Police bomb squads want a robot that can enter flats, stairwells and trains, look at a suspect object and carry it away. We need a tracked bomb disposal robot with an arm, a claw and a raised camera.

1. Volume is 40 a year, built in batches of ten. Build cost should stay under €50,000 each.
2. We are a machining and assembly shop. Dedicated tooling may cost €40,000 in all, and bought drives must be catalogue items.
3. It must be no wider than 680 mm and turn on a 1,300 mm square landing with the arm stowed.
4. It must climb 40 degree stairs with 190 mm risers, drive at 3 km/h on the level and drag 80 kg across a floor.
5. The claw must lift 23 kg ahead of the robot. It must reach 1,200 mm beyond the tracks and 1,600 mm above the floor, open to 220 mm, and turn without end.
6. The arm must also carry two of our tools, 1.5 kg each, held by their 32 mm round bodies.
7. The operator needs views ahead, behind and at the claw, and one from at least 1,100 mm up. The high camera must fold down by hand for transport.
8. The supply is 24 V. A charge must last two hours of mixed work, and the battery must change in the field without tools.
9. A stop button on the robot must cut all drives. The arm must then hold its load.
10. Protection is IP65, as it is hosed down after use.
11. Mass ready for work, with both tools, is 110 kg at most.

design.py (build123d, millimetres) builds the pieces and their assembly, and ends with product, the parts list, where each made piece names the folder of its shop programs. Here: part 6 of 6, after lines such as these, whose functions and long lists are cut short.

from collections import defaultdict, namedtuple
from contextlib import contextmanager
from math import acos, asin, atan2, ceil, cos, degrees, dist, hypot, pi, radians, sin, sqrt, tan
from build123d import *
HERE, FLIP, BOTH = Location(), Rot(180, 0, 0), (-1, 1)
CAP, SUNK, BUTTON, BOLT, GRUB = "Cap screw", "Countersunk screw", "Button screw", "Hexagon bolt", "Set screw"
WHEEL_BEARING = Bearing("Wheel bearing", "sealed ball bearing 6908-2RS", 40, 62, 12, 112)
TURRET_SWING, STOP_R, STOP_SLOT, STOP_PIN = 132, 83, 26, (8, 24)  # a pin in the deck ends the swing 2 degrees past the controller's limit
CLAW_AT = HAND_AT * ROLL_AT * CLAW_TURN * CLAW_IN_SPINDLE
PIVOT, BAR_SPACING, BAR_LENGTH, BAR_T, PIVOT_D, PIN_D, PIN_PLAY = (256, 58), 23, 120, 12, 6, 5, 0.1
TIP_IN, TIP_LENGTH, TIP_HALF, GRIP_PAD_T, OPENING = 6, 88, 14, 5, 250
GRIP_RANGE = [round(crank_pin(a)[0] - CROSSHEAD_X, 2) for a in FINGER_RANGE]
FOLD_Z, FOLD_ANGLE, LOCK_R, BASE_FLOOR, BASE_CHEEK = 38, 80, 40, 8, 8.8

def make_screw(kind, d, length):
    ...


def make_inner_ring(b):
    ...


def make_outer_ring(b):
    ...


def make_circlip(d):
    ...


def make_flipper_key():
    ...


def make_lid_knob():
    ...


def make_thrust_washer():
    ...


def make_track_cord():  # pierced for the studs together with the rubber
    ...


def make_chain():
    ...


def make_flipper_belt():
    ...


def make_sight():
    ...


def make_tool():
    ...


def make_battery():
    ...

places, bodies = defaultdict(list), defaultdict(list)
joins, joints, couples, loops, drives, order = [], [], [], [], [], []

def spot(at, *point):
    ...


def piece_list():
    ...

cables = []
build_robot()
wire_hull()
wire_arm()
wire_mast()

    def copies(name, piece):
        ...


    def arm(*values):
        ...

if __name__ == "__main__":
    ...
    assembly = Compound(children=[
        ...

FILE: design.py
        *copies("Wheel bearing inner ring", make_inner_ring(WHEEL_BEARING)),  # Wheel bearing inner ring
        *copies("Wheel bearing outer ring", make_outer_ring(WHEEL_BEARING)),  # Wheel bearing outer ring
        *copies("Circlip 40", make_circlip(40)),  # Circlip 40
        *copies("Circlip 20", make_circlip(20)),  # Circlip 20
        *copies("Chain", make_chain()),  # Chain
        *copies("Track cord", make_track_cord()),  # Track cord
        *copies("Thrust washer", make_thrust_washer()),  # Thrust washer
        *copies("Flipper key", make_flipper_key()),  # Flipper key
        *copies("Flipper belt", make_flipper_belt()),  # Flipper belt
        *copies("Sight", make_sight()),  # Sight
        *copies("Tool", make_tool()),  # Tool
        *copies("Battery", make_battery()),  # Battery
        *copies("Lid knob", make_lid_knob()),  # Lid knob
        *copies("Button screw M3x5", make_screw(BUTTON, 3, 5)),  # Button screw M3x5
        *copies("Button screw M3x6", make_screw(BUTTON, 3, 6)),  # Button screw M3x6
        *copies("Button screw M3x8", make_screw(BUTTON, 3, 8)),  # Button screw M3x8
        *copies("Button screw M3x10", make_screw(BUTTON, 3, 10)),  # Button screw M3x10
        *copies("Button screw M3x12", make_screw(BUTTON, 3, 12)),  # Button screw M3x12
        *copies("Button screw M3x20", make_screw(BUTTON, 3, 20)),  # Button screw M3x20
        *copies("Button screw M4x6", make_screw(BUTTON, 4, 6)),  # Button screw M4x6
        *copies("Button screw M4x10", make_screw(BUTTON, 4, 10)),  # Button screw M4x10
        *copies("Button screw M4x12", make_screw(BUTTON, 4, 12)),  # Button screw M4x12
        *copies("Button screw M5x8", make_screw(BUTTON, 5, 8)),  # Button screw M5x8
        *copies("Button screw M5x10", make_screw(BUTTON, 5, 10)),  # Button screw M5x10
        *copies("Button screw M5x12", make_screw(BUTTON, 5, 12)),  # Button screw M5x12
        *copies("Button screw M5x16", make_screw(BUTTON, 5, 16)),  # Button screw M5x16
        *copies("Button screw M5x20", make_screw(BUTTON, 5, 20)),  # Button screw M5x20
        *copies("Button screw M6x10", make_screw(BUTTON, 6, 10)),  # Button screw M6x10
        *copies("Button screw M6x12", make_screw(BUTTON, 6, 12)),  # Button screw M6x12
        *copies("Button screw M6x16", make_screw(BUTTON, 6, 16)),  # Button screw M6x16
        *copies("Button screw M6x20", make_screw(BUTTON, 6, 20)),  # Button screw M6x20
        *copies("Button screw M8x12", make_screw(BUTTON, 8, 12)),  # Button screw M8x12
        *copies("Button screw M8x16", make_screw(BUTTON, 8, 16)),  # Button screw M8x16
        *copies("Button screw M8x20", make_screw(BUTTON, 8, 20)),  # Button screw M8x20
        *copies("Button screw M8x25", make_screw(BUTTON, 8, 25)),  # Button screw M8x25
        *copies("Cap screw M3x12", make_screw(CAP, 3, 12)),  # Cap screw M3x12
        *copies("Cap screw M3x16", make_screw(CAP, 3, 16)),  # Cap screw M3x16
        *copies("Cap screw M3x30", make_screw(CAP, 3, 30)),  # Cap screw M3x30
        *copies("Cap screw M4x16", make_screw(CAP, 4, 16)),  # Cap screw M4x16
        *copies("Cap screw M4x20", make_screw(CAP, 4, 20)),  # Cap screw M4x20
        *copies("Cap screw M4x30", make_screw(CAP, 4, 30)),  # Cap screw M4x30
        *copies("Cap screw M4x35", make_screw(CAP, 4, 35)),  # Cap screw M4x35
        *copies("Cap screw M5x12", make_screw(CAP, 5, 12)),  # Cap screw M5x12
        *copies("Cap screw M5x16", make_screw(CAP, 5, 16)),  # Cap screw M5x16
        *copies("Cap screw M5x20", make_screw(CAP, 5, 20)),  # Cap screw M5x20
        *copies("Cap screw M5x25", make_screw(CAP, 5, 25)),  # Cap screw M5x25
        *copies("Cap screw M5x35", make_screw(CAP, 5, 35)),  # Cap screw M5x35
        *copies("Cap screw M6x20", make_screw(CAP, 6, 20)),  # Cap screw M6x20
        *copies("Cap screw M6x25", make_screw(CAP, 6, 25)),  # Cap screw M6x25
        *copies("Cap screw M6x30", make_screw(CAP, 6, 30)),  # Cap screw M6x30
        *copies("Cap screw M6x35", make_screw(CAP, 6, 35)),  # Cap screw M6x35
        *copies("Cap screw M6x45", make_screw(CAP, 6, 45)),  # Cap screw M6x45
        *copies("Cap screw M8x20", make_screw(CAP, 8, 20)),  # Cap screw M8x20
        *copies("Cap screw M8x25", make_screw(CAP, 8, 25)),  # Cap screw M8x25
        *copies("Countersunk screw M3x8", make_screw(SUNK, 3, 8)),  # Countersunk screw M3x8
        *copies("Countersunk screw M3x10", make_screw(SUNK, 3, 10)),  # Countersunk screw M3x10
        *copies("Countersunk screw M3x12", make_screw(SUNK, 3, 12)),  # Countersunk screw M3x12
        *copies("Countersunk screw M3x16", make_screw(SUNK, 3, 16)),  # Countersunk screw M3x16
        *copies("Countersunk screw M4x8", make_screw(SUNK, 4, 8)),  # Countersunk screw M4x8
        *copies("Countersunk screw M4x10", make_screw(SUNK, 4, 10)),  # Countersunk screw M4x10
        *copies("Countersunk screw M4x12", make_screw(SUNK, 4, 12)),  # Countersunk screw M4x12
        *copies("Countersunk screw M5x10", make_screw(SUNK, 5, 10)),  # Countersunk screw M5x10
        *copies("Countersunk screw M5x16", make_screw(SUNK, 5, 16)),  # Countersunk screw M5x16
        *copies("Countersunk screw M5x25", make_screw(SUNK, 5, 25)),  # Countersunk screw M5x25
        *copies("Countersunk screw M6x16", make_screw(SUNK, 6, 16)),  # Countersunk screw M6x16
        *copies("Countersunk screw M6x20", make_screw(SUNK, 6, 20)),  # Countersunk screw M6x20
        *copies("Countersunk screw M6x25", make_screw(SUNK, 6, 25)),  # Countersunk screw M6x25
        *copies("Countersunk screw M8x20", make_screw(SUNK, 8, 20)),  # Countersunk screw M8x20
        *copies("Countersunk screw M8x25", make_screw(SUNK, 8, 25)),  # Countersunk screw M8x25
        *copies("Countersunk screw M8x30", make_screw(SUNK, 8, 30)),  # Countersunk screw M8x30
        *copies("Hexagon bolt M8x50", make_screw(BOLT, 8, 50)),  # Hexagon bolt M8x50
        *copies("Hexagon bolt M12x30", make_screw(BOLT, 12, 30)),  # Hexagon bolt M12x30
        *copies("Set screw M3x3", make_screw(GRUB, 3, 3)),  # Set screw M3x3
        *copies("Set screw M3x4", make_screw(GRUB, 3, 4)),  # Set screw M3x4
        *copies("Set screw M5x6", make_screw(GRUB, 5, 6)),  # Set screw M5x6
        *copies("Set screw M5x8", make_screw(GRUB, 5, 8)),  # Set screw M5x8
        *copies("Set screw M6x16", make_screw(GRUB, 6, 16)),  # Set screw M6x16
    ])

    product = {
        "name": "Tracked bomb disposal robot",
        "yearly": 40,
        "pieces": piece_list(),
        "bodies": dict(bodies),
        "joins": joins,
        "joints": joints,
        "stops": [{"joint": "mast fold", "at": at, "between": ["Wing screw-1", "Mast base-1"]} for at in (0, FOLD_ANGLE)]
        + [{"joint": "turret", "at": side * TURRET_SWING, "between": ["Turret disc-1", "Turret stop pin-1"]} for side in BOTH],
        "loops": loops,
        "couples": couples,
        "drives": drives,
        "tools": [{"on": "Fingertip-1", "at": spot(CLAW_AT, PIVOT[0] + BAR_LENGTH + TIP_LENGTH / 2, 0), "payload_kg": 23}],
        # Motor rail, 24 V, fused at 80 A in the battery: the contactor, then the track controller (2 x 50 A, 60 A from the rail at most). These leads are
        #   10 mm2. Each track motor has two, and a 3 mm cable for its brake and encoder. The contactor's coil is in series with the power switch and
        #   the stop button, so either cuts all drives.
        # Hull bus and arm bus, 24 V, from the contactor through a 20 A fuse each to the power board; all their motors at rated torque take 17 and 18 A.
        #   A joint driver board each for front flippers, rear flippers, turret, shoulder, elbow and wrist (bridge, brake output, encoder and angle
        #   sensor inputs; a cable each to motor, encoder and sensor), and a twin driver board each for claw roll (with brake) and grip, camera pan and tilt, and
        #   mast lift. Each pole has three contacts in every plug, and 2 mm2 in the arm's loom, whose contacts go into their plugs after threading.
        # Logic rail, 24 V, 2.3 A: from the battery's 10 A fuse through the power switch to three 12 V 2 A converters: radio (1 A); video unit with front
        #   and rear camera (1.2 A); the other cameras, the sight and all boards' controllers and encoders (1.6 A), which so outlast a stop.
        #   A sensor chip on the power board reads the hull's tilt.
        # Five outputs, 24 V 2 A: two pairs of posts on the deck's output board, the two tools and the hand's posts on the forearm's. The key switch
        #   only permits the arming relay, which is closed by radio. Each output has its own fuse and relay, which shorts it until it is commanded.
        # Charge port, 29.2 V 3 A from a charger for lithium iron phosphate: through the power board to the battery. The fuses on the boards reset themselves; the others lie under the lid.
        "cables": cables,
        "order": order,
        "spec": {"grams": 110000, "size": [None, 610, None], "volts": 24, "ip": 65, "run_hours": 2},
        "show": [
            {"move": {**arm(0, 0, 0, 0, 0, GRIP_RANGE[1]), "left track": 180, "right track": 180, "front flippers": -150,
                      "rear flippers": -150, "mast lift": 200, "camera tilt": -20}, "seconds": 1.6},
            {"move": arm(0, 18, 22, -30, 13, GRIP_RANGE[1]), "seconds": 1.2},
            {"move": arm(0, 18, 22, -30, 13, -18), "seconds": 0.8},
            {"move": {**arm(0, -25, 10, -55, 13, -18), "camera tilt": 0}, "seconds": 1.3},
            {"move": {**arm(70, -25, 10, -55, 100, -18), "camera pan": 35}, "seconds": 1.5},
        ],
    }
